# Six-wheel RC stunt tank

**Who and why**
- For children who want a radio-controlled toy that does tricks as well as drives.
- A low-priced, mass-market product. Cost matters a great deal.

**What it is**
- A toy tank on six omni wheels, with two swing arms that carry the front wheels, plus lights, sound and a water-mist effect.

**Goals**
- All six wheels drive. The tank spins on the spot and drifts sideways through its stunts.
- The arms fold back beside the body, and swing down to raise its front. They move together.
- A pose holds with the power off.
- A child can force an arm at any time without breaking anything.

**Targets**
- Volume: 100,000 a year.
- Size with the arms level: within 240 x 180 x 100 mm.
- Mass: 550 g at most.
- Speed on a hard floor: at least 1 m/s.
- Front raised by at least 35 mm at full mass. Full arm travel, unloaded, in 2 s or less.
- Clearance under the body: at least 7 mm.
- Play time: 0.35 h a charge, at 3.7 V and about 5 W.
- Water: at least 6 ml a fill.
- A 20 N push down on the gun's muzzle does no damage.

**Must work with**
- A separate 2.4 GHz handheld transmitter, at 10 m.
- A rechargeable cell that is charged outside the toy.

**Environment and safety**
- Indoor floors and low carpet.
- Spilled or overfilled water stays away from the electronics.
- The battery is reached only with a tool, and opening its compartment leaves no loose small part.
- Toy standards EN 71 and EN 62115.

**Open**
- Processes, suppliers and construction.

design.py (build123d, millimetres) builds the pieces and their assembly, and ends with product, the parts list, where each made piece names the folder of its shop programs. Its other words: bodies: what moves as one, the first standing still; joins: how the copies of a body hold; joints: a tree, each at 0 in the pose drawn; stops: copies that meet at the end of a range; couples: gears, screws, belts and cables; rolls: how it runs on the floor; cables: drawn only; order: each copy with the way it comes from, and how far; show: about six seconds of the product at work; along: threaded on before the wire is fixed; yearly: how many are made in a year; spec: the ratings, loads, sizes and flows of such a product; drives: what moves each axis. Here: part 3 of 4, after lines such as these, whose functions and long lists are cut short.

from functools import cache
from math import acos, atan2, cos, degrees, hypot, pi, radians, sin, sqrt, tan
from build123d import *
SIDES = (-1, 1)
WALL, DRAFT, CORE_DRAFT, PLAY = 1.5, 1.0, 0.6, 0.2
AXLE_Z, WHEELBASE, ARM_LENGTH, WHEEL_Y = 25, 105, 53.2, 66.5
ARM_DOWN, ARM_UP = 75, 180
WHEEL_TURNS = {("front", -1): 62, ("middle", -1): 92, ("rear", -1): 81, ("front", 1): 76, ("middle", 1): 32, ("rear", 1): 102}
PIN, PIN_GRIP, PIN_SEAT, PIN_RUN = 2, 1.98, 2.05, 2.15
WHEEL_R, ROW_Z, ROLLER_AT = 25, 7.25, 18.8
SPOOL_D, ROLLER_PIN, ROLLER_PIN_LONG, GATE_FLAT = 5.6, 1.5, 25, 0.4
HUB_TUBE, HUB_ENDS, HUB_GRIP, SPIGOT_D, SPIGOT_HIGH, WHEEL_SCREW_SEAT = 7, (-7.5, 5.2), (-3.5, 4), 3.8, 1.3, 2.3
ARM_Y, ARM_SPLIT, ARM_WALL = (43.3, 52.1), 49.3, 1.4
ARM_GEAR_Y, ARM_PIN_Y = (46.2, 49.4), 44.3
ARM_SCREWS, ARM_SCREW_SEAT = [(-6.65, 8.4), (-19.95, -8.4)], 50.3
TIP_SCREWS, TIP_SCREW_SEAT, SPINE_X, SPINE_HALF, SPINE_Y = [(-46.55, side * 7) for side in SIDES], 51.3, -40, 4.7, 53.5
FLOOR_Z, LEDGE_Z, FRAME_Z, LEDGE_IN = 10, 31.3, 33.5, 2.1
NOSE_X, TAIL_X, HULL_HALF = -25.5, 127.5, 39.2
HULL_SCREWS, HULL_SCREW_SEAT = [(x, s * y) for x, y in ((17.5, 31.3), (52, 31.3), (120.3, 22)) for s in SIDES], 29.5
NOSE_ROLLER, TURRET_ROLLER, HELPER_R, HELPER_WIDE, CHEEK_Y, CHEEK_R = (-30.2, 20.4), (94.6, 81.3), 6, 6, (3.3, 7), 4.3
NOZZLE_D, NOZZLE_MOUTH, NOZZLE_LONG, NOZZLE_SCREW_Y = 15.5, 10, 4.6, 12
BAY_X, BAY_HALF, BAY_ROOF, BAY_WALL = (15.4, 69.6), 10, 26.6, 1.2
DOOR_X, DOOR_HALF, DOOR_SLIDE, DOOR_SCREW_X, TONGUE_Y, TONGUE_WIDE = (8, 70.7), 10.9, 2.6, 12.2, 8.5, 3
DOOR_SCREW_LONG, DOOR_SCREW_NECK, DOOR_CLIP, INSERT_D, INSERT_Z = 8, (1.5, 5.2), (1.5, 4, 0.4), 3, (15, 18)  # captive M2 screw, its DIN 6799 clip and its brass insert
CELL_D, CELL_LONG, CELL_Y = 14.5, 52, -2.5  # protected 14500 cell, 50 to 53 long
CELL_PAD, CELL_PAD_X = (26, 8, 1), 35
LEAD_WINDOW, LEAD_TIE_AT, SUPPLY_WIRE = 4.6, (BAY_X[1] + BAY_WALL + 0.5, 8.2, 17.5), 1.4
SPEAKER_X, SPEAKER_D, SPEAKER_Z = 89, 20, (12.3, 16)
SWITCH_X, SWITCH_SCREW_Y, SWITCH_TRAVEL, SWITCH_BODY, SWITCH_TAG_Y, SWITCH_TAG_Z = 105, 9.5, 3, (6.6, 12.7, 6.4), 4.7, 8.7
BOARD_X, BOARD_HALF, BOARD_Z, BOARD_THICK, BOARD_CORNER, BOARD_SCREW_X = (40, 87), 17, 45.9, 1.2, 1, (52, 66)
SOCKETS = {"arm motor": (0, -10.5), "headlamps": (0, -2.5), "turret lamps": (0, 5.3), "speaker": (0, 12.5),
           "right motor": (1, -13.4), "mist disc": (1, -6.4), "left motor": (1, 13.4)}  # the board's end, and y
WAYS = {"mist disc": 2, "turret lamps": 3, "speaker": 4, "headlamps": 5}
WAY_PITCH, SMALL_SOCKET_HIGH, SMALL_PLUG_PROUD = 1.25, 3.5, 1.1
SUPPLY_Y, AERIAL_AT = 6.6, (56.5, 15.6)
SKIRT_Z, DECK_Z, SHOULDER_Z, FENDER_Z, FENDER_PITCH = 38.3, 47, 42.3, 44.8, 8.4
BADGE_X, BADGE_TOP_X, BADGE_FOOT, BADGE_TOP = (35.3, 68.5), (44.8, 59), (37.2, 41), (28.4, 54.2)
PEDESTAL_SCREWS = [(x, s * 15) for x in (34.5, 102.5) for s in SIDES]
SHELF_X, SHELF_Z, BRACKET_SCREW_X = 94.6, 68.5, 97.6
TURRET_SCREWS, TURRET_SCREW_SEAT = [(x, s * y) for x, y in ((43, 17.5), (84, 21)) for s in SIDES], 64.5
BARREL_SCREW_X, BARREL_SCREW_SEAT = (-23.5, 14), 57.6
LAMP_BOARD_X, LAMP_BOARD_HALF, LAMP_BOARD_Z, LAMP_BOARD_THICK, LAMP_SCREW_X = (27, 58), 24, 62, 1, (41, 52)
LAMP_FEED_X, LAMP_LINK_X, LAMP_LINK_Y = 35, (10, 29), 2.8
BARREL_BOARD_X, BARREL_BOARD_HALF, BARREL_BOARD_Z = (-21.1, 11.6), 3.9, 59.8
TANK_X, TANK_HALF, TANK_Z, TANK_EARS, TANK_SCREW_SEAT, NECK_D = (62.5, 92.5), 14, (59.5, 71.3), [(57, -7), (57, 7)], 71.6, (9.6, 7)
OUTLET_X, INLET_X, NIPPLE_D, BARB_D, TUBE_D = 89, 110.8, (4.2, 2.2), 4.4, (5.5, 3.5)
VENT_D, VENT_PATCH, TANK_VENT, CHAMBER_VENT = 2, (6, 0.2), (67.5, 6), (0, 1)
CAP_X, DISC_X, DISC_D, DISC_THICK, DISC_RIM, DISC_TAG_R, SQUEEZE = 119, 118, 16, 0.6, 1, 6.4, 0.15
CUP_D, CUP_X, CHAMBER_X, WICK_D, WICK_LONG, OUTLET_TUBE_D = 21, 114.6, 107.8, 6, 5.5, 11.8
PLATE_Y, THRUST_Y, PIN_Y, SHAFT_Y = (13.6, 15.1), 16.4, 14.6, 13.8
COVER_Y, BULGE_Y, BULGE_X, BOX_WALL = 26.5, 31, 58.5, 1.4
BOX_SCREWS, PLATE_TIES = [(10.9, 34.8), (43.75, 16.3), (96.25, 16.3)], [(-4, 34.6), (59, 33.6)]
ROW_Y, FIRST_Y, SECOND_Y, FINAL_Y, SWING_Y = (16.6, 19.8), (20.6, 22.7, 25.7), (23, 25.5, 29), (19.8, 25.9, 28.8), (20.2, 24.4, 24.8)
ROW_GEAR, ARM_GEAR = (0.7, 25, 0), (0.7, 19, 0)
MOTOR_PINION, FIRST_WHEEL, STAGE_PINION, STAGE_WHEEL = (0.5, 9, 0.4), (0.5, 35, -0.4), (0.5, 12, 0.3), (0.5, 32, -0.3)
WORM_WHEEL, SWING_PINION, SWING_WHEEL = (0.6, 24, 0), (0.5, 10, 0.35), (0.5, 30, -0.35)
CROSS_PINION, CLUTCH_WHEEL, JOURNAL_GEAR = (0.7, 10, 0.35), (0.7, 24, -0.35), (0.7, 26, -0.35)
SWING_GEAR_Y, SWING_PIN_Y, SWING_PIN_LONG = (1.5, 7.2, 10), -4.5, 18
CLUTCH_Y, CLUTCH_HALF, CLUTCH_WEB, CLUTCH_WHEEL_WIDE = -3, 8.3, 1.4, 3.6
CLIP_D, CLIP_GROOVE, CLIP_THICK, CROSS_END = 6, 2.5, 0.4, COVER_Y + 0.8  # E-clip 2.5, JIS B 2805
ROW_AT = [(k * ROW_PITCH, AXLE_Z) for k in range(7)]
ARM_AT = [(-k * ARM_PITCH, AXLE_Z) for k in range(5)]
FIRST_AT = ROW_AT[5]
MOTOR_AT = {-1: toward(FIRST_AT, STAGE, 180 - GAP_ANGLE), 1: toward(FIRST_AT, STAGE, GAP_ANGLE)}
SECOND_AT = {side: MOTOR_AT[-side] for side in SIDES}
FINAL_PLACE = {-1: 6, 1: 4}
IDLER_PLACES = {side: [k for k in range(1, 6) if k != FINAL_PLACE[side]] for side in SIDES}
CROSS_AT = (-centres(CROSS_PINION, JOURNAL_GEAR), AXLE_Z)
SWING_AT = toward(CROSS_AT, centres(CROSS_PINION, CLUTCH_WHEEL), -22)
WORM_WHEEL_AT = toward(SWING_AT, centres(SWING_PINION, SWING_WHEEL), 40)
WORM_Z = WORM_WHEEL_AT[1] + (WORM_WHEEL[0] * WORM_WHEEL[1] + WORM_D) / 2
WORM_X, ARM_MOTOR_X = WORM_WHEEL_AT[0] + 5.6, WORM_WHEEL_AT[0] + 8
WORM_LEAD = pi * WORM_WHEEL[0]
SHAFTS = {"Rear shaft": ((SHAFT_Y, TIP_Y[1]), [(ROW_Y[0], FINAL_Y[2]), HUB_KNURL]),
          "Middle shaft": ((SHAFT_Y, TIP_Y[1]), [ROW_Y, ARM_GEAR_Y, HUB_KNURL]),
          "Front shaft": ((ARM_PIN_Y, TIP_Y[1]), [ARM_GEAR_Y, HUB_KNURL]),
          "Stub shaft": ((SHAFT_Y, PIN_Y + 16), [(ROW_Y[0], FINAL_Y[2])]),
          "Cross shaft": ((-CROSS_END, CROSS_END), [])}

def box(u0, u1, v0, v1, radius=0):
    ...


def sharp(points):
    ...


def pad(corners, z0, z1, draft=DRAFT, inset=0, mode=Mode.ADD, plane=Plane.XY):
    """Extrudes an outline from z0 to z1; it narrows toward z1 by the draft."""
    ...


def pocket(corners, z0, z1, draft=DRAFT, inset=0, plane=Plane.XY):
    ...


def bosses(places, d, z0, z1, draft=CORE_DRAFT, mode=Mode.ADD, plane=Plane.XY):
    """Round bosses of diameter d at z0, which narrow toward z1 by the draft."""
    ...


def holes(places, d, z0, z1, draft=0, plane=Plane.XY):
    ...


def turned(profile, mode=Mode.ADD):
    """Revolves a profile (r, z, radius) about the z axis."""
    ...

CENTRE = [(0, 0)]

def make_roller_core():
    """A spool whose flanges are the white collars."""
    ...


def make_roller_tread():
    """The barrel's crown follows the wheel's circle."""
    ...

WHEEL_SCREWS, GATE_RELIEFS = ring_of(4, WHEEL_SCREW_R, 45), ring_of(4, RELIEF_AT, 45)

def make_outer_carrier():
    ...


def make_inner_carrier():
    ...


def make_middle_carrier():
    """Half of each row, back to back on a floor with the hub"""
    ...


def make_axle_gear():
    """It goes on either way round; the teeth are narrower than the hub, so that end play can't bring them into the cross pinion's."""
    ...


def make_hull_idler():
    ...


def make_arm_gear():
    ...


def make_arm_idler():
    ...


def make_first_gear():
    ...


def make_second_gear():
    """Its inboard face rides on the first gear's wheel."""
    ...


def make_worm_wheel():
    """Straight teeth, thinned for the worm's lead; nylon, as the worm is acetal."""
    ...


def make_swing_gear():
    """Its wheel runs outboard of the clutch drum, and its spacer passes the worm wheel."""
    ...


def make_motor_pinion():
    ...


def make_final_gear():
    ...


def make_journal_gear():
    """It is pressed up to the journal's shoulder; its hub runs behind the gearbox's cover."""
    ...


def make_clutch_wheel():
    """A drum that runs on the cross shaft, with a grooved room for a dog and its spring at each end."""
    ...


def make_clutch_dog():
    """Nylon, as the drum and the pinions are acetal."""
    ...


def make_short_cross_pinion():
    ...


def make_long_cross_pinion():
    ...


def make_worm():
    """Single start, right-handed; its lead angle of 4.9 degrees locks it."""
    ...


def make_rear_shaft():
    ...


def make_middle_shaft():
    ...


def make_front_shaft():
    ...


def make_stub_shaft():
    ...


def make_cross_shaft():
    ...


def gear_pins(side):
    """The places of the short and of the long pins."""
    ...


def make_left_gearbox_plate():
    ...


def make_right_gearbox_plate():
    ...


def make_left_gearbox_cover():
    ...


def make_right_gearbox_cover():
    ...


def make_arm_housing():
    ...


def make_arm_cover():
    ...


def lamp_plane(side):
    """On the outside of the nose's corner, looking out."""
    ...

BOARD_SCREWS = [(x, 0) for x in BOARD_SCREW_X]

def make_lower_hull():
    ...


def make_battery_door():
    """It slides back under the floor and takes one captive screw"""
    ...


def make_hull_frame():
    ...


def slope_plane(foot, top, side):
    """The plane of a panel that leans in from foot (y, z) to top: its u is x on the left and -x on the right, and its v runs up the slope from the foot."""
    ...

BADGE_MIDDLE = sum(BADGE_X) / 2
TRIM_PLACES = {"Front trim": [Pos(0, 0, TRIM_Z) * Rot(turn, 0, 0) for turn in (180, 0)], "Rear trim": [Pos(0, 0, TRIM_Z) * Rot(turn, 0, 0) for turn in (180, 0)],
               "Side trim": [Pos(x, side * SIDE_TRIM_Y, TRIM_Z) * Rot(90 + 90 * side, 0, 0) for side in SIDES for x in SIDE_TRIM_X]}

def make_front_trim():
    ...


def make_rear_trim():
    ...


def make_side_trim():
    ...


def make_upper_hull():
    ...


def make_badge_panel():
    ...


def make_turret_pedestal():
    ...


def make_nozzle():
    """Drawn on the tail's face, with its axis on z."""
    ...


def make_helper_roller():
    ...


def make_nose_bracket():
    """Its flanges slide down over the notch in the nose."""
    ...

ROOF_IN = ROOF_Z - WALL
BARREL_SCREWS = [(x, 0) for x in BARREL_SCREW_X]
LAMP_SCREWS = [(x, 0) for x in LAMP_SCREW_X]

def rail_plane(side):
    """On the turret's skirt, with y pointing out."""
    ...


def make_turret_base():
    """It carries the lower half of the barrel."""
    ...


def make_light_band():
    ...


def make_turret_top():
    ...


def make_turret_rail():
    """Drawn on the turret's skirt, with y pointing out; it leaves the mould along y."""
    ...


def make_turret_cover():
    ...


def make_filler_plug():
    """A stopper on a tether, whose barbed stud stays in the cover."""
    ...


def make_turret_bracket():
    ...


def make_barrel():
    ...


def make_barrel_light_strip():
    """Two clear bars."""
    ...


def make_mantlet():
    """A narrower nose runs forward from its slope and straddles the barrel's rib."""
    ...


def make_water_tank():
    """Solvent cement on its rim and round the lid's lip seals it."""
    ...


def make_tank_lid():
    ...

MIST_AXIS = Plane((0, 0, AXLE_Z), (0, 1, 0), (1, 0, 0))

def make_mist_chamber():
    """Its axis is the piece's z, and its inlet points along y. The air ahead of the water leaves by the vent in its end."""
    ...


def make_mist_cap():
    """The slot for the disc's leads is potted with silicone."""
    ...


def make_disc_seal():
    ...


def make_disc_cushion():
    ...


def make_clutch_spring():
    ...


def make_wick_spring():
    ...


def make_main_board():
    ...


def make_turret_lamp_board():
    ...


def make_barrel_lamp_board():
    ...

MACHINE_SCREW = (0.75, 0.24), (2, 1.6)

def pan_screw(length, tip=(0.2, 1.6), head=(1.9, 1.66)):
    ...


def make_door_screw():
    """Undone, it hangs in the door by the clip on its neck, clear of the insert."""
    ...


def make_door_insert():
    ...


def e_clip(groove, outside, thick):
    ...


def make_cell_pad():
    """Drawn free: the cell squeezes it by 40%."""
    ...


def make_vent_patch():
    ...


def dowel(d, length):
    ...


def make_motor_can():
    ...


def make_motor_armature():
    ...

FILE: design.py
def make_battery():
    with BuildPart() as cell:
        turned([(0, 0, 0), (CELL_D / 2, 0, 1), (CELL_D / 2, CELL_LONG, 1), (0, CELL_LONG, 0)])
    return cell.part


def make_plug():
    """JST PHR-2: the wires leave its face at x = 0; a rib keys it."""
    with BuildPart() as plug:
        pad(box(-6.8, 0, -2.3, 2.3), -1.6, 1.6, 0)
        pad(box(-2, 0, -2.9, 2.9), -2.2, 2.2, 0)
        pad(box(-6, -2, -0.7, 0.7), 1.6, 2.2, 0)
    return plug.part


def make_socket():
    """JST PH, side entry, for a plug at the same origin."""
    with BuildPart() as socket:
        pad(box(-9.6, -2, -2.95, 2.95), -2.4, 2.4, 0)
        pocket(box(-6.85, -2, -2.29, 2.29), -1.59, 1.59, 0)
        pocket(box(-6.1, -2, -0.75, 0.75), 1.6, 2.4, 0)
    return socket.part


def make_small_plug(ways):
    half = (ways - 1) * WAY_PITCH / 2
    with BuildPart() as plug:
        pad(box(-4, 0, -half - 0.85, half + 0.85), -1.1, 1.1, 0)
        pad(box(-SMALL_PLUG_PROUD, 0, -half - 1.5, half + 1.5), -1.6, 1.6, 0)
        pad(box(-3.4, -SMALL_PLUG_PROUD, -half, half), 1.1, 1.6, 0)
    return plug.part


def make_small_socket(ways):
    """Molex PicoBlade 53048, side entry, for a plug at the same origin."""
    half, mouth, top = (ways - 1) * WAY_PITCH / 2, -SMALL_PLUG_PROUD, SMALL_SOCKET_HIGH / 2
    with BuildPart() as socket:
        pad(box(mouth - 5.5, mouth, -half - 1.5, half + 1.5), -top, top, 0)
        pocket(box(-4.05, mouth, -half - 0.84, half + 0.84), -1.09, 1.09, 0)
        pocket(box(-3.5, mouth, -half - 0.05, half + 0.05), 1, top, 0)
    return socket.part


def power_key(grow=0):
    """The section (y, z) of a BT2.0 plug's nose; two bevels key it."""
    y, z = 2.5 + grow, 1 + grow
    return sharp([(-y, -z), (y, -z), (y, z - 0.7), (y - 0.7, z), (0.7 - y, z), (-y, z - 0.7)])


def make_power_plug():
    """BT2.0: the wires leave its face at x = 0."""
    with BuildPart() as plug:
        pad(box(-4, 0, -3.1, 3.1), -1.6, 1.6, 0)
        pad(power_key(), -4, -8.5, 0, plane=Plane.YZ)
    return plug.part


def make_power_socket():
    """BT2.0, for a plug at the same origin."""
    with BuildPart() as socket:
        pad(box(-11.5, -4, -3.1, 3.1), -1.6, 1.6, 0)
        pocket(power_key(-0.01), -4, -8.6, 0, plane=Plane.YZ)
    return socket.part


def make_lead_tie():
    """Drawn tight round the two supply leads once they are through the bay's window; it is too large for that, and so takes a pull on the plug."""
    half = SUPPLY_WIRE / 2 + 0.05
    with BuildPart() as tie:
        pad(box(-half - 1, half + 1, -2 * half - 1, 2 * half + 1, 1.6), 0, 2.5, 0)
        pad(box(-5.2, -half - 0.4, -1.8, 1.8, 0.4), -0.5, 3, 0)
        pocket(box(-half, half, -2 * half, 2 * half, 0.6), 0, 2.5, 0)
    return tie.part


def make_switch_body():
    wide, long, high = SWITCH_BODY
    with BuildPart() as body:
        pad(box(-wide / 2, wide / 2, -SWITCH_SCREW_Y - 2.25, SWITCH_SCREW_Y + 2.25, 1), 0, 0.5, 0)
        pad(box(-wide / 2, wide / 2, -long / 2, long / 2), 0, high, 0)
        for y in (-SWITCH_TAG_Y, 0, SWITCH_TAG_Y):
            pad(box(-0.9, 0.9, y - 0.3, y + 0.3), high, SWITCH_TAG_Z, 0)
        bosses([(0, side * SWITCH_SCREW_Y) for side in SIDES], 3.4, 0, 2, 0)
        holes([(0, side * SWITCH_SCREW_Y) for side in SIDES], 2, 0, 2)
        pocket(box(-1.55, 1.55, -3, 3), 0, 1, 0)
        pocket(box(-2.25, 2.25, -4.5, 4.5), 1, 3.1, 0)
    return body.part


def make_switch_slider():
    with BuildPart() as slider:
        pad(box(-1.5, 1.5, 0, 3), -3.5, 1.05, 0)
        pad(box(-2.2, 2.2, -1.5, 4.5), 1.05, 3.05, 0)
    return slider.part


def make_speaker():
    high = SPEAKER_Z[1] - SPEAKER_Z[0]
    with BuildPart() as speaker:
        turned(sharp([(0, 0.8), (8.8, 0.4), (8.8, 0), (SPEAKER_D / 2, 0), (SPEAKER_D / 2, 2.2), (5, 2.4), (5, high), (0, high)]))
        for side in SIDES:
            pad(box(-8.5, -6.5, side * 2 - 0.7, side * 2 + 0.7), 2, high - 0.5, 0)
    return speaker.part


def make_headlamp():
    with BuildPart() as lamp:
        turned([(0, 0, 0), (1.9, 0, 0), (1.9, 1, 0), (1.5, 1, 0), (1.5, 4.2, 1.45), (0, 4.2, 0)])
        for side in SIDES:
            pad(box(side * 1.2 - 0.25, side * 1.2 + 0.25, -0.25, 0.25), 0, -1.2, 0)
    return lamp.part


def make_piezo_disc():
    with BuildPart() as disc:
        bosses(CENTRE, DISC_D, 0, DISC_THICK, 0)
        holes(CENTRE, 7.8, 0.15, DISC_THICK)
        bosses([(side * 0.55, DISC_TAG_R) for side in SIDES], 0.9, DISC_THICK, DISC_THICK + 1.8, 0)
    return disc.part


def make_wick():
    return dowel(WICK_D, WICK_LONG)


def make_water_tube():
    start, end = Vector(OUTLET_X, 0, TANK_Z[0] - 1), Vector(INLET_X, 0, AXLE_Z + 5.4)
    with BuildPart() as tube:
        with BuildLine() as path:
            FilletPolyline(start, (OUTLET_X, 0, 48.3), (INLET_X, 0, 40.7), end, radius=8)
        with BuildSketch(Plane.XY.offset(start.Z)):
            with Locations((OUTLET_X, 0)):
                Circle(TUBE_D[0] / 2)
                Circle(TUBE_D[1] / 2, mode=Mode.SUBTRACT)
        sweep(path=path.line)
    return tube.part


# Where the copies stand

def on_axle(side, at, y=0, turn=0):
    """On an axis through at (x, z), with the piece's z pointing out to one side and its x turned up from the tail."""
    return Plane((at[0], side * y, at[1]), (cos(radians(turn)), 0, sin(radians(turn))), (0, side, 0)).location


def facing(at, way):
    return Plane(at, z_dir=way).location


def meshed(at, turn, gear, next_at, next_gear):
    """How far the next gear is turned when a tooth of one stands in a gap of the other."""
    line = degrees(atan2(next_at[1] - at[1], next_at[0] - at[0]))
    return line + 180 + ((line - turn) * gear[1] - 180) / next_gear[1]


def in_row(places, gear, first=0):
    turns = [first]
    for a, b in zip(places, places[1:]):
        turns.append(meshed(a, turns[-1], gear, b, gear))
    return turns


# The middle axle's gear goes in through the cross pinion's teeth, in mesh with them
ROW_TURNS, ARM_TURNS = in_row(ROW_AT, ROW_GEAR, 180 / ROW_GEAR[1]), in_row(ARM_AT, ARM_GEAR)
SECOND_TURN = {side: meshed(ROW_AT[FINAL_PLACE[side]], 0, STAGE_WHEEL, SECOND_AT[side], STAGE_PINION) for side in SIDES}
FIRST_TURN = {side: meshed(SECOND_AT[side], SECOND_TURN[side], STAGE_WHEEL, FIRST_AT, STAGE_PINION) for side in SIDES}
PINION_TURN = {side: meshed(FIRST_AT, FIRST_TURN[side], FIRST_WHEEL, MOTOR_AT[side], MOTOR_PINION) for side in SIDES}
CROSS_TURN = meshed(ROW_AT[0], 0, JOURNAL_GEAR, CROSS_AT, CROSS_PINION)
SWING_TURN = meshed(CROSS_AT, CROSS_TURN, CLUTCH_WHEEL, SWING_AT, CROSS_PINION)
WORM_WHEEL_TURN = meshed(SWING_AT, SWING_TURN, SWING_WHEEL, WORM_WHEEL_AT, SWING_PINION)
WORM_TURN = 360 * (WORM_WHEEL_AT[0] - WORM_X) / WORM_LEAD + (90 - WORM_WHEEL_TURN) * WORM_WHEEL[1]

AXLES = {"front": ARM_AT[4], "middle": ROW_AT[0], "rear": ROW_AT[6]}
WHEELS = {(axle, side): on_axle(side, AXLES[axle], WHEEL_Y, turn) for (axle, side), turn in WHEEL_TURNS.items()}
ROWS = [wheel * Pos(0, 0, z) * Rot(0, 0, turn) for wheel in WHEELS.values() for z, turn in ((ROW_Z, 0), (-ROW_Z, 45))]
ROLLERS = [row * Rot(0, 0, 90 * k) * Pos(ROLLER_AT, 0, 0) * Rot(90, 0, 0) for row in ROWS for k in range(4)]
ARMS = {side: on_axle(side, ROW_AT[0]) for side in SIDES}
SHELL = Plane.XZ.location
ARM_MOTOR = Plane((ARM_MOTOR_X, 0, WORM_Z), (0, 0, -1), (-1, 0, 0)).location
MOTORS = [on_axle(side, MOTOR_AT[side], PLATE_Y[0], 90 + 90 * side) for side in SIDES] + [ARM_MOTOR]
PLUGS = {name: Pos(BOARD_X[end], y, BOARD_Z + BOARD_THICK) * Rot(0, 0, 0 if end else 180) * (Pos(SMALL_PLUG_PROUD, 0, SMALL_SOCKET_HIGH / 2) if name in WAYS else Pos(2, 0, 2.4))
         for name, (end, y) in SOCKETS.items()}
MOTOR_PLUGS = [place for name, place in PLUGS.items() if name not in WAYS]
SUPPLY_PLUG = Pos(BOARD_X[1] + 4, SUPPLY_Y, BOARD_Z + BOARD_THICK + 1.6)
BATTERY_PLUG = Pos(42, LEAD_TIE_AT[1], FLOOR_Z + WALL + 3.15) * Rot(0, 0, 180) * Rot(90, 0, 0)
CELL_AT = (sum(BAY_X) / 2 - CELL_LONG / 2, CELL_Y, FLOOR_Z + WALL + CELL_D / 2)
SWITCH = Pos(SWITCH_X, 0, FLOOR_Z + WALL)
HEADLAMPS = {side: lamp_plane(side).offset(-WALL - 1.05).location for side in SIDES}
HELPERS = (NOSE_ROLLER, TURRET_ROLLER)
UP, DOWN = (0, 0, 1), (0, 0, -1)

if __name__ == "__main__":
    short_screw, long_screw, nozzle_screw, switch_screw = pan_screw(5), pan_screw(6), pan_screw(8), pan_screw(4, *MACHINE_SCREW)
    roller_pin, arm_pin, short_pin, helper_pin, long_pin, swing_pin = dowel(ROLLER_PIN, ROLLER_PIN_LONG), *(dowel(PIN, length) for length in (7, 10, 14, 16, SWING_PIN_LONG))
    outer_carrier, middle_carrier, inner_carrier, core, tread = make_outer_carrier(), make_middle_carrier(), make_inner_carrier(), make_roller_core(), make_roller_tread()
    axle_gear, hull_idler, arm_gear, arm_idler = make_axle_gear(), make_hull_idler(), make_arm_gear(), make_arm_idler()
    motor_pinion, first_gear, second_gear, final_gear, journal_gear = make_motor_pinion(), make_first_gear(), make_second_gear(), make_final_gear(), make_journal_gear()
    clutch_dog, clutch_spring, cross_clip = make_clutch_dog(), make_clutch_spring(), e_clip(CLIP_GROOVE, CLIP_D, CLIP_THICK)
    rear_shaft, middle_shaft, front_shaft, arm_housing, arm_cover = make_rear_shaft(), make_middle_shaft(), make_front_shaft(), make_arm_housing(), make_arm_cover()
    front_trim, side_trim, rear_trim, badge_panel, rail, helper_roller = make_front_trim(), make_side_trim(), make_rear_trim(), make_badge_panel(), make_turret_rail(), make_helper_roller()
    motor_can, motor_armature, plug, socket, headlamp = make_motor_can(), make_motor_armature(), make_plug(), make_socket(), make_headlamp()
    power_plug, power_socket, vent_patch = make_power_plug(), make_power_socket(), make_vent_patch()
    assembly = Compound(children=[
        Location() * make_lower_hull(),  # Lower hull-1
        Location() * make_hull_frame(),  # Hull frame-1
        Location() * make_upper_hull(),  # Upper hull-1
        Location() * make_battery_door(),  # Battery door-1
        *[place * front_trim for place in TRIM_PLACES["Front trim"]],  # Front trim
        *[place * side_trim for place in TRIM_PLACES["Side trim"]],  # Side trim
        *[place * rear_trim for place in TRIM_PLACES["Rear trim"]],  # Rear trim
        *[slope_plane(BADGE_FOOT, BADGE_TOP, side).location * Pos(-side * BADGE_MIDDLE, 0, 0) * badge_panel for side in SIDES],  # Badge panel
        Location() * make_nose_bracket(),  # Nose bracket-1
        MIST_AXIS.offset(TAIL_X).location * make_nozzle(),  # Nozzle-1
        Location() * make_turret_pedestal(),  # Turret pedestal-1
        Location() * make_turret_base(),  # Turret base-1
        Location() * make_light_band(),  # Light band-1
        Location() * make_turret_top(),  # Turret top-1
        Location() * make_turret_cover(),  # Turret cover-1
        Location() * make_filler_plug(),  # Filler plug-1
        Location() * make_turret_bracket(),  # Turret bracket-1
        Location() * make_barrel(),  # Barrel-1
        Location() * make_barrel_light_strip(),  # Barrel light strip-1
        Location() * make_mantlet(),  # Mantlet-1
        *[rail_plane(side).location * rail for side in SIDES],  # Turret rail
        *[on_axle(1, at) * helper_roller for at in HELPERS],  # Helper roller
        *[on_axle(1, at, -CHEEK_Y[1]) * helper_pin for at in HELPERS],  # Helper pin
        *[row * outer_carrier for row in ROWS[::2]],  # Outer carrier
        *[wheel * middle_carrier for wheel in WHEELS.values()],  # Middle carrier
        *[row * Rot(180, 0, 0) * inner_carrier for row in ROWS[1::2]],  # Inner carrier
        *[place * core for place in ROLLERS],  # Roller core
        *[place * tread for place in ROLLERS],  # Roller tread
        *[place * Pos(0, 0, -ROLLER_PIN_LONG / 2) * roller_pin for place in ROLLERS],  # Roller pin
        *[row * Rot(180, 0, 0) * Pos(*at, WHEEL_SCREW_SEAT) * short_screw for row in ROWS for at in WHEEL_SCREWS],  # Wheel screw
        *[arm * arm_housing for arm in ARMS.values()],  # Arm housing
        *[arm * arm_cover for arm in ARMS.values()],  # Arm cover
        *[arm * Pos(*at, ARM_SCREW_SEAT) * short_screw for arm in ARMS.values() for at in ARM_SCREWS],  # Arm screw
        *[arm * Pos(*at, TIP_SCREW_SEAT) * long_screw for arm in ARMS.values() for at in TIP_SCREWS],  # Arm tip screw
        *[on_axle(side, ARM_AT[k], 0, ARM_TURNS[k]) * arm_gear for side in SIDES for k in (0, 4)],  # Arm gear
        *[on_axle(side, ARM_AT[k], 0, ARM_TURNS[k]) * arm_idler for side in SIDES for k in (1, 2, 3)],  # Arm idler
        *[on_axle(side, at, ARM_PIN_Y) * arm_pin for side in SIDES for at in ARM_AT[1:4]],  # Arm pin
        *[on_axle(side, AXLES["front"]) * front_shaft for side in SIDES],  # Front shaft
        *[on_axle(side, AXLES["middle"]) * middle_shaft for side in SIDES],  # Middle shaft
        *[on_axle(side, AXLES["rear"]) * rear_shaft for side in SIDES],  # Rear shaft
        on_axle(1, ROW_AT[4]) * make_stub_shaft(),  # Stub shaft-1
        SHELL * make_left_gearbox_plate(),  # Left gearbox plate-1
        SHELL * make_right_gearbox_plate(),  # Right gearbox plate-1
        SHELL * make_left_gearbox_cover(),  # Left gearbox cover-1
        SHELL * make_right_gearbox_cover(),  # Right gearbox cover-1
        *[on_axle(side, at, BULGE_Y if at[0] > BULGE_X else COVER_Y) * long_screw for side in SIDES for at in BOX_SCREWS],  # Gearbox screw
        *[on_axle(-1, at, 2.5) * long_screw for at in PLATE_TIES],  # Tie screw
        *[on_axle(side, ROW_AT[k], 0, ROW_TURNS[k]) * axle_gear for side, k in ((-1, 0), (1, 0), (-1, 6), (1, 6), (1, 4))],  # Axle gear
        *[on_axle(side, ROW_AT[k], 0, ROW_TURNS[k]) * hull_idler for side in SIDES for k in IDLER_PLACES[side]],  # Hull idler
        *[on_axle(side, at, PIN_Y) * short_pin for side in SIDES for at in gear_pins(side)[0]],  # Idler pin
        *[on_axle(side, at, PIN_Y) * long_pin for side in SIDES for at in gear_pins(side)[1]],  # Gear pin
        *[on_axle(side, ROW_AT[FINAL_PLACE[side]]) * final_gear for side in SIDES],  # Final gear
        *[on_axle(side, SECOND_AT[side], 0, SECOND_TURN[side]) * second_gear for side in SIDES],  # Second gear
        *[on_axle(side, FIRST_AT, 0, FIRST_TURN[side]) * first_gear for side in SIDES],  # First gear
        *[on_axle(side, MOTOR_AT[side], 0, PINION_TURN[side]) * motor_pinion for side in SIDES],  # Motor pinion
        *[place * motor_can for place in MOTORS],  # Motor can
        *[place * motor_armature for place in MOTORS],  # Motor armature
        Pos(WORM_X - ARM_MOTOR_X, 0, 0) * ARM_MOTOR * Rot(0, 0, WORM_TURN) * make_worm(),  # Worm-1
        on_axle(1, WORM_WHEEL_AT, 0, WORM_WHEEL_TURN) * make_worm_wheel(),  # Worm wheel-1
        on_axle(1, SWING_AT, 0, SWING_TURN) * make_swing_gear(),  # Swing gear-1
        *[on_axle(1, at, SWING_PIN_Y) * swing_pin for at in (WORM_WHEEL_AT, SWING_AT)],  # Swing gear pin
        on_axle(1, CROSS_AT) * make_cross_shaft(),  # Cross shaft-1
        on_axle(1, CROSS_AT, CLUTCH_Y, CROSS_TURN) * make_clutch_wheel(),  # Clutch wheel-1
        *[on_axle(side, CROSS_AT, side * CLUTCH_Y, CROSS_TURN) * clutch_dog for side in SIDES],  # Clutch dog
        *[on_axle(side, CROSS_AT, side * CLUTCH_Y + CLUTCH_WEB / 2) * clutch_spring for side in SIDES],  # Clutch spring
        on_axle(-1, CROSS_AT, 0, CROSS_TURN) * make_short_cross_pinion(),  # Short cross pinion-1
        on_axle(1, CROSS_AT, 0, CROSS_TURN) * make_long_cross_pinion(),  # Long cross pinion-1
        *[on_axle(side, CROSS_AT, SWING_Y[1], 180) * cross_clip for side in SIDES],  # Cross clip
        *[arm * journal_gear for arm in ARMS.values()],  # Journal gear
        Location() * make_water_tank(),  # Water tank-1
        Location() * make_tank_lid(),  # Tank lid-1
        Location() * make_water_tube(),  # Water tube-1
        MIST_AXIS.location * make_mist_chamber(),  # Mist chamber-1
        MIST_AXIS.location * make_mist_cap(),  # Mist cap-1
        MIST_AXIS.location * make_disc_seal(),  # Disc seal-1
        MIST_AXIS.location * make_disc_cushion(),  # Disc cushion-1
        *[place * vent_patch for place in (Pos(*TANK_VENT, ROOF_IN), MIST_AXIS.offset(CHAMBER_X - VENT_PATCH[1]).location * Pos(*CHAMBER_VENT))],  # Vent patch
        MIST_AXIS.offset(DISC_X - DISC_THICK).location * make_piezo_disc(),  # Piezo disc-1
        MIST_AXIS.offset(DISC_X - DISC_THICK - WICK_LONG).location * make_wick(),  # Wick-1
        MIST_AXIS.offset(CHAMBER_X + 1.3).location * make_wick_spring(),  # Wick spring-1
        Pos(0, 0, BOARD_Z) * make_main_board(),  # Main board-1
        Pos(0, 0, LAMP_BOARD_Z + LAMP_BOARD_THICK) * Rot(180, 0, 0) * make_turret_lamp_board(),  # Turret lamp board-1
        Pos(0, 0, BARREL_BOARD_Z) * make_barrel_lamp_board(),  # Barrel lamp board-1
        *[place * socket for place in MOTOR_PLUGS],  # Board socket
        *[place * plug for place in MOTOR_PLUGS],  # Lead plug
        PLUGS["mist disc"] * make_small_socket(WAYS["mist disc"]),  # Two way socket-1
        PLUGS["mist disc"] * make_small_plug(WAYS["mist disc"]),  # Two way plug-1
        PLUGS["turret lamps"] * make_small_socket(WAYS["turret lamps"]),  # Three way socket-1
        PLUGS["turret lamps"] * make_small_plug(WAYS["turret lamps"]),  # Three way plug-1
        PLUGS["speaker"] * make_small_socket(WAYS["speaker"]),  # Four way socket-1
        PLUGS["speaker"] * make_small_plug(WAYS["speaker"]),  # Four way plug-1
        PLUGS["headlamps"] * make_small_socket(WAYS["headlamps"]),  # Five way socket-1
        PLUGS["headlamps"] * make_small_plug(WAYS["headlamps"]),  # Five way plug-1
        facing(CELL_AT, (1, 0, 0)) * make_battery(),  # Battery-1
        Pos(CELL_PAD_X, CELL_Y, BAY_ROOF) * make_cell_pad(),  # Cell pad-1
        SUPPLY_PLUG * power_plug,  # Supply plug-1
        SUPPLY_PLUG * power_socket,  # Supply socket-1
        BATTERY_PLUG * power_plug,  # Battery plug-1
        BATTERY_PLUG * power_socket,  # Battery socket-1
        Pos(LEAD_TIE_AT) * Plane.YZ.location * make_lead_tie(),  # Lead tie-1
        SWITCH * make_switch_body(),  # Power switch-1
        SWITCH * make_switch_slider(),  # Power switch slider-1
        Pos(SPEAKER_X, 0, SPEAKER_Z[0]) * make_speaker(),  # Speaker-1
        *[place * headlamp for place in HEADLAMPS.values()],  # Headlamp
        *[facing((*at, HULL_SCREW_SEAT), DOWN) * long_screw for at in HULL_SCREWS],  # Hull screw
        facing((DOOR_SCREW_X, 0, FLOOR_Z), DOWN) * make_door_screw(),  # Door screw-1
        Pos(DOOR_SCREW_X, 0, FLOOR_Z + WALL) * e_clip(*DOOR_CLIP),  # Door clip-1
        Pos(DOOR_SCREW_X, 0, INSERT_Z[1]) * make_door_insert(),  # Door insert-1
        *[facing((SWITCH_X, side * SWITCH_SCREW_Y, FLOOR_Z), DOWN) * switch_screw for side in SIDES],  # Switch screw
        *[facing((TAIL_X + 1.2, side * NOZZLE_SCREW_Y, AXLE_Z), (1, 0, 0)) * nozzle_screw for side in SIDES],  # Nozzle screw
        *[Pos(*at, BOARD_Z + BOARD_THICK) * long_screw for at in BOARD_SCREWS],  # Board screw
        *[facing((*at, DECK_Z - WALL), DOWN) * long_screw for at in PEDESTAL_SCREWS],  # Pedestal screw
        *[facing((*at, TURRET_SCREW_SEAT), DOWN) * long_screw for at in TURRET_SCREWS],  # Turret screw
        *[facing((*at, BARREL_SCREW_SEAT), DOWN) * short_screw for at in BARREL_SCREWS],  # Barrel screw
        *[facing((*at, TANK_SCREW_SEAT), DOWN) * short_screw for at in TANK_EARS],  # Tank screw
        facing((BRACKET_SCREW_X, 0, SHELF_Z - WALL), DOWN) * long_screw,  # Bracket screw-1
        *[Pos(*at, LAMP_BOARD_Z + LAMP_BOARD_THICK) * short_screw for at in LAMP_SCREWS],  # Lamp board screw
    ])


# The product

BLACK, YELLOW, WHITE, NATURAL, STEEL = "#141416 plastic", "#ffc814 plastic", "#f2f0f0 plastic", "#efe9dc plastic", "zinc steel"
POM, SIDE_NAME = "acetal (POM)", {-1: "left", 1: "right"}
MADE = [("ABS", BLACK, ["Lower hull", "Hull frame", "Upper hull", "Battery door", "Nose bracket", "Nozzle", "Turret pedestal", "Turret base", "Turret top", "Turret cover", "Turret bracket", "Barrel",
                        "Arm housing", "Arm cover", "Left gearbox plate", "Right gearbox plate", "Left gearbox cover", "Right gearbox cover", "Mist chamber", "Mist cap"]),
        ("ABS", YELLOW, ["Outer carrier", "Middle carrier", "Inner carrier", "Front trim", "Side trim", "Rear trim", "Mantlet", "Turret rail"]),
        ("ABS", WHITE, ["Badge panel", "Water tank", "Tank lid"]),
        ("PC", "clear", ["Light band", "Barrel light strip"]),
        ("PP", WHITE, ["Roller core"]),
        ("TPE", "black rubber", ["Roller tread"]),
        ("silicone", "#9a9a9a rubber", ["Filler plug", "Disc seal", "Disc cushion"]),
        (POM, BLACK, ["Helper roller"]),
        (POM, NATURAL, ["Axle gear", "Hull idler", "Arm gear", "Arm idler", "Motor pinion", "First gear", "Second gear", "Final gear", "Worm", "Swing gear", "Clutch wheel",
                        "Short cross pinion", "Long cross pinion", "Journal gear"]),
        ("PA6", NATURAL, ["Worm wheel", "Clutch dog"]),
        ("cold-heading steel C10C", STEEL, list(SHAFTS)),
        ("spring steel", "steel", ["Clutch spring"]),
        ("stainless steel 304", "stainless steel", ["Wick spring"]),
        ("FR4", "green", ["Main board", "Turret lamp board", "Barrel lamp board"])]
MOTOR = "brushed DC motor 130, 3.7 V, 13000 rpm, 4 mNm and 2 A at stall, with knurled shaft and suppression capacitors"
SLIDE_SWITCH = "slide switch 1P2T, 28 V 6 A, ears tapped M2 at 19 mm"

WAY_NAME = {2: "Two way", 3: "Three way", 4: "Four way", 5: "Five way"}
BOUGHT = {**{name: {"bought": "TAPPING 2x5"} for name in ("Wheel screw", "Arm screw", "Barrel screw", "Tank screw", "Lamp board screw")},
          **{name: {"bought": "TAPPING 2x6"} for name in ("Gearbox screw", "Tie screw", "Hull screw", "Arm tip screw", "Bracket screw", "Board screw", "Pedestal screw", "Turret screw")},
          **{name: {"bought": f"ISO2338 {size}"} for name, size in (("Roller pin", "1.5x25"), ("Arm pin", "2x7"), ("Idler pin", "2x10"), ("Gear pin", "2x16"), ("Swing gear pin", "2x18"))},
          "Helper pin": {"bought": "steel axle pin 2 x 14, knurled at one end", "finish": STEEL, "material": "steel", "grams": 0.3},
          "Nozzle screw": {"bought": "TAPPING 2x8", "finish": "blackened steel"},
          "Door screw": {"bought": "captive pan head screw M2 x 8, necked to 1.5", "finish": STEEL, "material": "steel", "grams": 0.3,
                         "threads": [{"male": True, "d": 2, "pitch": 0.4, "from": [0, 0, -DOOR_SCREW_NECK[1]], "to": [0, 0, -DOOR_SCREW_LONG]}]},
          "Door clip": {"bought": "DIN6799 1.5"},
          "Door insert": {"bought": "INSERT M2x3"},
          "Cross clip": {"bought": "E-clip 2.5, JIS B 2805", "finish": "blackened steel", "material": "spring steel", "grams": 0.05, "flexible": True},
          "Cell pad": {"bought": "self-adhesive foam tape 8 x 1", "finish": "black foam", "material": "foam", "grams": 0.1},
          "Vent patch": {"bought": "self-adhesive vent 6 mm, water-tight membrane on a PET ring", "finish": WHITE, "material": "PET", "grams": 0.01},
          "Switch screw": {"bought": "ISO7045 M2x4"},
          "Motor can": {"bought": MOTOR, "finish": STEEL, "material": "steel", "grams": 11},
          "Motor armature": {"bought": MOTOR, "finish": "steel", "material": "steel", "grams": 6},
          "Battery": {"bought": "Li-ion battery 14500, 3.7 V 0.6 Ah, with protection circuit and thermistor", "finish": "#2a62c8 plastic", "material": "PVC", "grams": 18},
          "Lead plug": {"bought": "JST PHR-2 keyed plug, 2 A", "finish": WHITE, "material": "PA6", "grams": 0.1},
          "Board socket": {"bought": "JST S2B-PH-K socket, 2 A", "finish": WHITE, "material": "PA6", "grams": 0.2},
          **{f"{WAY_NAME[n]} plug": {"bought": f"Molex PicoBlade 51021-0{n}00 keyed plug, {n} pins, 1 A", "finish": WHITE, "material": "PA6", "grams": 0.05} for n in WAYS.values()},
          **{f"{WAY_NAME[n]} socket": {"bought": f"Molex PicoBlade 53048-0{n}10 socket, {n} pins, 1 A", "finish": WHITE, "material": "PA6", "grams": 0.1} for n in WAYS.values()},
          **{f"{end} {half}": {"bought": f"BT2.0 keyed {half}, 9 A", "finish": WHITE, "material": "PA6", "grams": 0.25} for end in ("Supply", "Battery") for half in ("plug", "socket")},
          "Lead tie": {"bought": "cable tie 2.5 mm, cut short", "finish": WHITE, "material": "PA6", "grams": 0.1},
          "Power switch": {"bought": SLIDE_SWITCH, "finish": STEEL, "material": "steel", "grams": 1,
                           "threads": [{"male": False, "d": 2, "pitch": 0.4, "from": [0, side * SWITCH_SCREW_Y, 0], "to": [0, side * SWITCH_SCREW_Y, 2]} for side in SIDES]},
          "Power switch slider": {"bought": SLIDE_SWITCH, "finish": BLACK, "material": POM, "grams": 0.2},
          "Speaker": {"bought": "speaker 20 mm, 8 ohm 0.5 W", "finish": STEEL, "material": "steel", "grams": 2.5},
          "Headlamp": {"bought": "green 3 mm LED, 2.1 V 20 mA, leads cropped", "finish": "clear", "material": "acrylic", "grams": 0.1},
          "Piezo disc": {"bought": "perforated piezo mist disc 16 mm, 110 kHz 1.2 W", "finish": "stainless steel", "material": "stainless steel 304", "grams": 0.6},
          "Wick": {"bought": "cotton wick 6 mm", "finish": "white felt", "material": "felt", "grams": 0.1},
          "Water tube": {"bought": "silicone hose 3.5 x 5.5", "finish": "#e8e8e8 rubber", "material": "silicone", "grams": 0.7, "tube": TUBE_D[0]}}


def copies(piece, *numbers):
    """The names of some copies: all up to one number, or from the first to the second."""
    return [f"{piece}-{k}" for k in range(numbers[0] if len(numbers) > 1 else 1, numbers[-1] + 1)]


bodies, joints, couples, joins = {"hull": []}, [], [], []


def hinge(name, on, members, at, axis=(0, 1, 0), **more):
    bodies[name] = members
    joints.append({"name": name, "type": "hinge", "on": on, "moves": name, "at": list(at) if len(at) > 2 else [at[0], 0, at[1]], "axis": list(axis), **more})


def geared(follows, gear, copy, drive, drive_gear, drive_copy):
    couples.append({"follows": follows, "drive": drive, "ratio": -drive_gear[1] / gear[1], "between": [copy, drive_copy]})


def pressed(shaft, *hubs):
    joins.extend([shaft, hub, "press"] for hub in hubs)


def wheel_number(axle, side):
    return list(WHEELS).index((axle, side)) + 1


def wheel_copies(axle, side):
    n = wheel_number(axle, side)
    return [f"{row} carrier-{n}" for row in ("Middle", "Outer", "Inner")] + copies("Roller pin", 8 * n - 7, 8 * n) + copies("Wheel screw", 8 * n - 7, 8 * n)


def arm_screws(n):
    return copies("Arm screw", 2 * n - 1, 2 * n) + copies("Arm tip screw", 2 * n - 1, 2 * n)


def row_gear(side, k):
    """The body and the copy of the gear at one of the seven places in a side's row."""
    name, n = SIDE_NAME[side], SIDES.index(side) + 1
    if k in IDLER_PLACES[side]:
        return f"{name} idler {k}", f"Hull idler-{5 * n - 4 + IDLER_PLACES[side].index(k)}"
    return {0: (f"{name} middle wheel", f"Axle gear-{n}"), 6: (f"{name} rear wheel", f"Axle gear-{n + 2}"), 4: ("right stub shaft", "Axle gear-5")}[k]


for n, side in enumerate(SIDES, 1):
    name = SIDE_NAME[side]
    arm, final = f"{name} arm", row_gear(side, FINAL_PLACE[side])[0]
    spot = lambda at, y: (at[0], side * y, at[1])
    hinge(arm, "hull", [f"Arm housing-{n}", f"Arm cover-{n}", f"Journal gear-{n}"] + arm_screws(n) + copies("Arm pin", 3 * n - 2, 3 * n), spot(ROW_AT[0], HULL_HALF), range=[-ARM_DOWN, ARM_UP])
    pressed(f"Arm housing-{n}", f"Journal gear-{n}")
    for axle, on, gears in (("rear", "hull", [f"Axle gear-{n + 2}"] + ["Final gear-1"] * (side < 0)), ("middle", "hull", [f"Axle gear-{n}", f"Arm gear-{2 * n - 1}"]), ("front", arm, [f"Arm gear-{2 * n}"])):
        shaft = f"{axle.title()} shaft-{n}"
        hinge(f"{name} {axle} wheel", on, [shaft] + gears + wheel_copies(axle, side), spot(AXLES[axle], ARM_Y[1]))
        pressed(shaft, *gears, wheel_copies(axle, side)[0])
    # The row of gears from the rear wheel to the middle one, and on through the arm to the front one
    if side > 0:
        hinge(final, "hull", ["Stub shaft-1", "Axle gear-5", "Final gear-2"], spot(ROW_AT[4], ROW_Y[1]))
        pressed(*bodies[final])
    for k in range(5, -1, -1):
        (body, copy), (before, before_copy) = row_gear(side, k), row_gear(side, k + 1)
        if k in IDLER_PLACES[side]:
            hinge(body, "hull", [copy], spot(ROW_AT[k], ROW_Y[0]))
        geared(body, ROW_GEAR, copy, before, ROW_GEAR, before_copy)
    train = [(f"{name} middle wheel", f"Arm gear-{2 * n - 1}")] + [(f"{name} arm idler {k}", f"Arm idler-{3 * n - 3 + k}") for k in (1, 2, 3)] + [(f"{name} front wheel", f"Arm gear-{2 * n}")]
    for k in range(1, 5):
        if k < 4:
            hinge(train[k][0], arm, [train[k][1]], spot(ARM_AT[k], ARM_GEAR_Y[0]))
        geared(train[k][0], ARM_GEAR, train[k][1], train[k - 1][0], ARM_GEAR, train[k - 1][1])
    # The reduction from the motor
    hinge(f"{name} second gear", "hull", [f"Second gear-{n}"], spot(SECOND_AT[side], SECOND_Y[1]))
    hinge(f"{name} first gear", "hull", [f"First gear-{n}"], spot(FIRST_AT, FIRST_Y[1]))
    hinge(f"{name} rotor", "hull", [f"Motor armature-{n}", f"Motor pinion-{n}"], spot(MOTOR_AT[side], PLATE_Y[0]))
    pressed(*bodies[f"{name} rotor"])
    geared(f"{name} second gear", STAGE_PINION, f"Second gear-{n}", final, STAGE_WHEEL, f"Final gear-{n}")
    geared(f"{name} first gear", STAGE_PINION, f"First gear-{n}", f"{name} second gear", STAGE_WHEEL, f"Second gear-{n}")
    geared(f"{name} rotor", MOTOR_PINION, f"Motor pinion-{n}", f"{name} first gear", FIRST_WHEEL, f"First gear-{n}")

CROSS_PINIONS = ["Short cross pinion-1", "Long cross pinion-1"]
hinge("cross shaft", "hull", ["Cross shaft-1", "Clutch wheel-1", *CROSS_PINIONS, *copies("Clutch dog", 2), *copies("Clutch spring", 2), *copies("Cross clip", 2)], CROSS_AT)
hinge("swing gear", "hull", ["Swing gear-1"], SWING_AT)
hinge("worm wheel", "hull", ["Worm wheel-1"], WORM_WHEEL_AT)
hinge("arm rotor", "hull", ["Motor armature-3", "Worm-1"], (ARM_MOTOR_X, WORM_Z), (1, 0, 0))
pressed(*bodies["arm rotor"])
geared("cross shaft", CROSS_PINION, CROSS_PINIONS[0], "left arm", JOURNAL_GEAR, "Journal gear-1")
geared("right arm", JOURNAL_GEAR, "Journal gear-2", "cross shaft", CROSS_PINION, CROSS_PINIONS[1])
geared("swing gear", CROSS_PINION, "Swing gear-1", "cross shaft", CLUTCH_WHEEL, "Clutch wheel-1")
geared("worm wheel", SWING_PINION, "Worm wheel-1", "swing gear", SWING_WHEEL, "Swing gear-1")
geared("arm rotor", (WORM_WHEEL[0], 1), "Worm-1", "worm wheel", WORM_WHEEL, "Worm wheel-1")

for k, place in enumerate(ROLLERS, 1):
    axle, side = list(WHEELS)[(k - 1) // 8]
    hinge(f"roller {k}", f"{SIDE_NAME[side]} {axle} wheel", [f"Roller core-{k}", f"Roller tread-{k}"], tuple(place.position), tuple(Plane(place).z_dir))
    joins.append([f"Roller tread-{k}", f"Roller core-{k}", "overmould"])
for k, (name, at) in enumerate(zip(("Nose", "Turret"), HELPERS), 1):
    hinge(f"{name.lower()} roller", "hull", [f"Helper roller-{k}"], at)
    pressed(f"Helper pin-{k}", f"{name} bracket-1")
bodies["switch"] = ["Power switch slider-1"]
joints.append({"name": "switch", "type": "slide", "on": "hull", "moves": "switch", "at": [SWITCH_X, 0, FLOOR_Z], "axis": [0, 1, 0], "range": [-SWITCH_TRAVEL, 0], "holds_by": ["Power switch-1", "Power switch slider-1"]})
# Mouldings are cemented, speaker, lamps and tie are set in hot melt, pad and patches stick by their own adhesive, and the insert is pressed in hot.
joins += [[a, b, "glue"] for a, b in [("Badge panel-1", "Upper hull-1"), ("Badge panel-2", "Upper hull-1"), ("Turret rail-1", "Turret top-1"), ("Turret rail-2", "Turret top-1"), ("Mantlet-1", "Turret top-1"),
                                      ("Barrel-1", "Turret base-1"), ("Turret cover-1", "Turret top-1"), ("Tank lid-1", "Water tank-1"), ("Tank lid-1", "Turret cover-1"), ("Hull frame-1", "Upper hull-1"),
                                      ("Mist cap-1", "Mist chamber-1"), ("Mist cap-1", "Hull frame-1"), ("Vent patch-1", "Tank lid-1"), ("Vent patch-2", "Mist chamber-1"), ("Cell pad-1", "Lower hull-1"),
                                      ("Speaker-1", "Lower hull-1"), ("Lead tie-1", "Lower hull-1"), ("Headlamp-1", "Hull frame-1"), ("Headlamp-2", "Hull frame-1")]]
joins += [["Filler plug-1", "Tank lid-1", "press"], ["Water tube-1", "Water tank-1", "press"], ["Water tube-1", "Mist chamber-1", "press"],
          ["Door insert-1", "Lower hull-1", "press"], ["Door clip-1", "Door screw-1", "snap"], ["Battery plug-1", "Battery socket-1", "press"], ["Supply plug-1", "Supply socket-1", "press"], ["Supply socket-1", "Main board-1", "solder"]]
joins += [pair for k in range(1, len(MOTOR_PLUGS) + 1) for pair in ([f"Board socket-{k}", "Main board-1", "solder"], [f"Lead plug-{k}", f"Board socket-{k}", "press"])]
joins += [pair for name in WAY_NAME.values() for pair in ([f"{name} socket-1", "Main board-1", "solder"], [f"{name} plug-1", f"{name} socket-1", "press"])]


# Order of assembly

def put(names, way=None, travel=30, **more):
    return {"put": [names] if isinstance(names, str) else names, **({"from": list(way), "travel": travel} if way else {}), **more}


def group(name, *steps):
    return {"group": name, "steps": list(steps)}


def wheel_steps(axle, side):
    n, inboard = wheel_number(axle, side), (0, -side, 0)
    # A tread is not pushed on: it leaves its mould on the core
    rollers = [group(f"roller {k}", put(f"Roller core-{k}"), *[put(f"Roller {piece}-{k}", Plane(ROLLERS[k - 1]).z_dir) for piece in ("tread", "pin")]) for k in range(8 * n - 7, 8 * n + 1)]
    steps = [put(f"Outer carrier-{n}")]
    for first, carrier in ((8 * n - 7, "Middle"), (8 * n - 3, "Inner")):
        steps += [put([f"@roller {k}" for k in range(first, first + 4)], inboard), put(f"{carrier} carrier-{n}", inboard), put(copies("Wheel screw", first, first + 3), inboard)]
    return rollers + [group(f"wheel {n}", *steps)]


def side_steps(n, side):
    """Gears, cover and arm of one side, each loaded along its axis. The journal gear is pressed onto the arm on the bench, through the open cover."""
    name, out = SIDE_NAME[side], (0, side, 0)
    idlers = [row_gear(side, k)[1] for k in IDLER_PLACES[side]]
    shafts = [group(f"{name} {axle} axle", put(f"{axle.title()} shaft-{n}"), put(gear, (0, -side, 0), 15)) for axle, gear in (("middle", f"Axle gear-{n}"), ("rear", f"Axle gear-{n + 2}"), ("front", f"Arm gear-{2 * n}"))]
    stub = [group("stub", put("Stub shaft-1"), put("Axle gear-5", (0, -1, 0), 15))] * (side > 0)
    cover = group(f"{name} cover", put(f"{name.title()} gearbox cover-1"), put(f"Arm housing-{n}", out), put(f"Journal gear-{n}", (0, -side, 0), 15))
    return shafts + stub + [cover], [
        put(copies("Idler pin", 3 * n - 2, 3 * n) + copies("Gear pin", *((1, 3), (4, 5))[n - 1]), out), *[put(idler, out) for idler in idlers],
        put([f"@{name} middle axle", f"@{name} rear axle"] + ["@stub"] * (side > 0), out), put(f"Motor pinion-{n}", out), put(f"First gear-{n}", out), put(f"Second gear-{n}", out),
        put(f"Final gear-{n}", out, 60), put(f"@{name} cover", out, 60), put(copies("Gearbox screw", 3 * n - 2, 3 * n), out),
        put(copies("Arm pin", 3 * n - 2, 3 * n), out), put(f"Arm gear-{2 * n - 1}", out), *[put(idler, out) for idler in copies("Arm idler", 3 * n - 2, 3 * n)],
        put(f"@{name} front axle", out), put(f"Arm cover-{n}", out), put(arm_screws(n), out)]


LEFT, RIGHT, FORE, AFT = (0, -1, 0), (0, 1, 0), (-1, 0, 0), (1, 0, 0)
(left_groups, left_steps), (right_groups, right_steps) = side_steps(1, -1), side_steps(2, 1)
# Gears, worm, ratchets and bearings get silicone grease as they go in.
order = [
    *[step for axle, side in WHEELS for step in wheel_steps(axle, side)], *left_groups, *right_groups,
    group("clutch", put("Cross shaft-1"), put("Clutch wheel-1", LEFT, 45),
          *[step for n, out in enumerate((LEFT, RIGHT), 1) for step in (*[put(copy, out, 45) for copy in (f"Clutch spring-{n}", f"Clutch dog-{n}", CROSS_PINIONS[n - 1])], put(f"Cross clip-{n}", AFT, 10))]),
    group("arm motor", put(["Motor can-3", "Motor armature-3"]), put("Worm-1", FORE, 15)),
    # The wheels are pressed on while the drive is bare, with an anvil between the plates or behind the arm's tip
    group("drive", put("Right gearbox plate-1"), put(copies("Swing gear pin", 2), LEFT), put("Swing gear-1", LEFT), put("@clutch", path=[[0, -10, 0], [-0.35, 0, 0], [0, -35, 0]]), put("Worm wheel-1", LEFT),
          put("@arm motor", LEFT), put(["Motor can-1", "Motor armature-1"], LEFT), put(["Motor can-2", "Motor armature-2"], LEFT, 40), put("Left gearbox plate-1", LEFT, 45), put(copies("Tie screw", 2), LEFT),
          *left_steps, *right_steps, *[put(f"@wheel {wheel_number(axle, side)}", (0, side, 0)) for axle, side in WHEELS]),
    group("mist unit", put("Mist chamber-1"), put("Vent patch-2", FORE, 10), *[put(f"{piece}-1", AFT, 15) for piece in ("Wick spring", "Wick", "Disc seal", "Piezo disc", "Disc cushion", "Mist cap")]),
    group("nose roller", put("Nose bracket-1"), put("Helper roller-1", FORE, 15), put("Helper pin-1", LEFT, 20)),
    group("turret roller", put("Turret bracket-1"), put("Helper roller-2", UP, 15), put("Helper pin-2", LEFT, 20)),
    group("frame", put("Hull frame-1"), *[put(f"Headlamp-{n}", -lamp_plane(side).z_dir, 8) for n, side in enumerate(SIDES, 1)]),
    group("board", put("Main board-1"), put(copies("Board socket", len(MOTOR_PLUGS)) + [f"{name} socket-1" for name in WAY_NAME.values()] + ["Supply socket-1"], UP, 10)),
    group("tank", put("Water tank-1"), put("Tank lid-1", UP, 15), put("Vent patch-1", UP, 15)),
    group("turret roof", put("Turret top-1"), put("Mantlet-1", UP, 15), put("Turret cover-1", UP, 15), put("@turret roller", UP), put("Bracket screw-1", DOWN), put("@tank", DOWN), put(copies("Tank screw", 2), DOWN)),
    group("turret", put("Turret base-1"), put("Barrel light strip-1", UP), put("Barrel lamp board-1", UP), put("Barrel-1", UP), put(copies("Barrel screw", 2), DOWN),
          put("Turret lamp board-1", UP), put(copies("Lamp board screw", 2), UP), put("Light band-1", UP), put("@turret roof", UP), put(copies("Turret screw", 4), DOWN),
          *[put(f"Turret rail-{n}", rail_plane(side).y_dir, 10) for n, side in enumerate(SIDES, 1)], put("Filler plug-1", UP, 15)),
    # The body is finished on its back: tank, hose and mist unit all belong to it, so the water's way is leak-tested in view and stays whole when the hull is opened
    group("body", put("Upper hull-1"), *[put(f"Badge panel-{n}", slope_plane(BADGE_FOOT, BADGE_TOP, side).z_dir, 10) for n, side in enumerate(SIDES, 1)], put("Turret pedestal-1", UP), put("@turret", UP),
          put(copies("Pedestal screw", 4), DOWN), put(copies("Front trim", 2) + copies("Side trim", 4) + copies("Rear trim", 2), DOWN, 10), put("@frame", DOWN), put("Water tube-1", DOWN, 40), put("@mist unit", DOWN)),
    # The plug comes on the cell's own leads and the socket on the supply leads, which are passed through the bay's window before the switch is soldered
    group("battery lead", put("Battery socket-1"), put("Battery plug-1", FORE, 10)),
    # The screw is clipped into the door on the bench, and hangs back while the door slides; it is listed where it is driven home
    group("door", put("Battery door-1"), put("Door clip-1", FORE, 10)),
    put("Lower hull-1"), put("Door insert-1", DOWN, 15), put("Cell pad-1", DOWN), put(["Power switch-1", "Power switch slider-1"], UP), put(copies("Switch screw", 2), DOWN), put("Speaker-1", UP),
    put("Lead tie-1", in_place="tied"), put("@nose roller", UP), put("@drive", UP, 50), put("@board", UP), put(copies("Board screw", 2), UP),
    put(["Lead plug-1", "Three way plug-1", "Four way plug-1", "Five way plug-1"], FORE, 6), put(["Lead plug-2", "Lead plug-3", "Two way plug-1", "Supply plug-1"], AFT, 6),
    put("@body", UP, 45), put(copies("Hull screw", 6), DOWN, 40), put("Nozzle-1", AFT, 15), put(copies("Nozzle screw", 2), AFT, 15),
    put("@battery lead", DOWN), put("Battery-1", DOWN), put("@door", path=[[-DOOR_SLIDE, 0, 0], [0, 0, -15]]), put("Door screw-1", DOWN)]


# Wiring

def wire(d, colour, *corners):
    """An insulated wire along straights between corners, bent at a little over three diameters."""
    points = [Vector(corner) for corner in corners]
    ways = [(b - a).normalized() for a, b in zip(points, points[1:])]
    through = [(points[0], ways[0])]
    for point, come, go in zip(points[1:], ways, ways[1:]):
        reach = max(3.3 * d * tan(radians(come.get_angle(go)) / 2), 0.8)
        through += [(point - come * reach, come), (point + go * reach, go)]
    return {"d": d, "finish": f"{colour} plastic", "through": [["hull", list(at), list(way)] for at, way in through + [(points[-1], ways[-1])]]}


def lead(socket, pole, out, *corners, d=0.8, side=-1):
    """From one contact of a plug on the board: straight out, then by the corners. A pair takes the two ways at one side of its plug."""
    plug = PLUGS.get(socket, SUPPLY_PLUG)
    y = (pole + side * (WAYS[socket] - 2)) * WAY_PITCH / 2 if socket in WAYS else pole
    at, way = plug.position + (0, y, 0), Plane(plug).x_dir
    return wire(d, POLE_COLOUR[pole], at, at + way * out, *corners)


def point_on(place, *at):
    return (place * Pos(*at)).position


def through_tie(pole):
    """A supply lead's corners through the tie and the bay's notch to the battery's socket."""
    tie, end = Vector(LEAD_TIE_AT) - (0, 0, pole * (SUPPLY_WIRE / 2 + 0.02)), point_on(BATTERY_PLUG, -11.5, -pole, 0)
    return tie + (6, 0, 0), tie - (3.5, 0, 0), end + (5, 0, 0), end


def service_loop(pole):
    """Over the board and back: 55 mm of slack, so that the body lifts before its plug is pulled."""
    z, turn = 53.6 + pole * 0.45, LAMP_FEED_X + 24
    return (LAMP_FEED_X, pole - 6, z), (turn + pole, pole - 6, z), (turn + pole, pole, z), (LAMP_FEED_X, pole, z), (LAMP_FEED_X, pole, LAMP_BOARD_Z)


def mist_loop(pole):
    """Down behind the motor and up again: 30 mm of slack for the same lift."""
    y, x, z = -7.5 + pole * 0.5, CAP_X + 0.8, AXLE_Z + CUP_D / 2 + 1.2
    return (107, y, 41.5), (107, y, 27), (112.4, y, 27), (112.4, y, z), (115.6, pole * 0.55, z), (x, pole * 0.55, z), (x, pole * 0.55, AXLE_Z + DISC_TAG_R + 0.4)


POLE_COLOUR, BAY_GAP_Y, LINK_Z = {-1: "red", 1: "black"}, 12.65, 59.35
SWITCH_TAGS = [point_on(SWITCH, 0, y, SWITCH_TAG_Z - 0.3) for y in (0, SWITCH_TAG_Y)]
# Main rail: the protected cell's 3.7 V, through the 9 A plug in the bay, the 6 A slide switch, a second 9 A plug and a 3 A resettable fuse; the switch is the only stop.
# It carries about 1.4 A in play and 4.7 A at the most: two motors at stall, mist, sound and lamps. The controller starts the arm motor only while a wheel motor runs free,
# and brakes a motor before it reverses it. A regulator makes 3 V, 20 mA, for the 2.4 GHz receiver and the controller.
# Left, right and arm motor: an H-bridge and a 2 A plug each, 2 A at stall. Each bridge has a shunt: after 0.5 s over 1 A the controller cuts that motor until the stick is let go.
# Mist disc: MOSFET and tapped step-up coil, 0.45 A. Speaker: MOSFET, 0.2 A. Headlamps, 15 mA, and turret and barrel lamps, 60 mA: a transistor each.
# Each kind of load has a keyed plug of its own; those of disc, speaker and lamps bear 1 A. The white wire is the aerial, a quarter wave of 31 mm, and its far end is open.
cables = [
    lead("supply", -1, 5, (105.8, 5.2, 40.6), (105.8, 5.2, 27), SWITCH_TAGS[1], d=SUPPLY_WIRE),
    lead("supply", 1, 5, (105.8, 7.6, 40.6), (105.8, 7.6, 17.4), *through_tie(1), d=SUPPLY_WIRE),
    wire(SUPPLY_WIRE, "red", SWITCH_TAGS[0] + (-0.7, 0, -0.5), (98, 0, 19.2), (84, 4.4, 19.4), *through_tie(-1)),
    wire(0.7, "white", (*AERIAL_AT, BOARD_Z), (*AERIAL_AT, 42), (AERIAL_AT[0], 24, 42), (AERIAL_AT[0] - 20.7, 24, 42))]
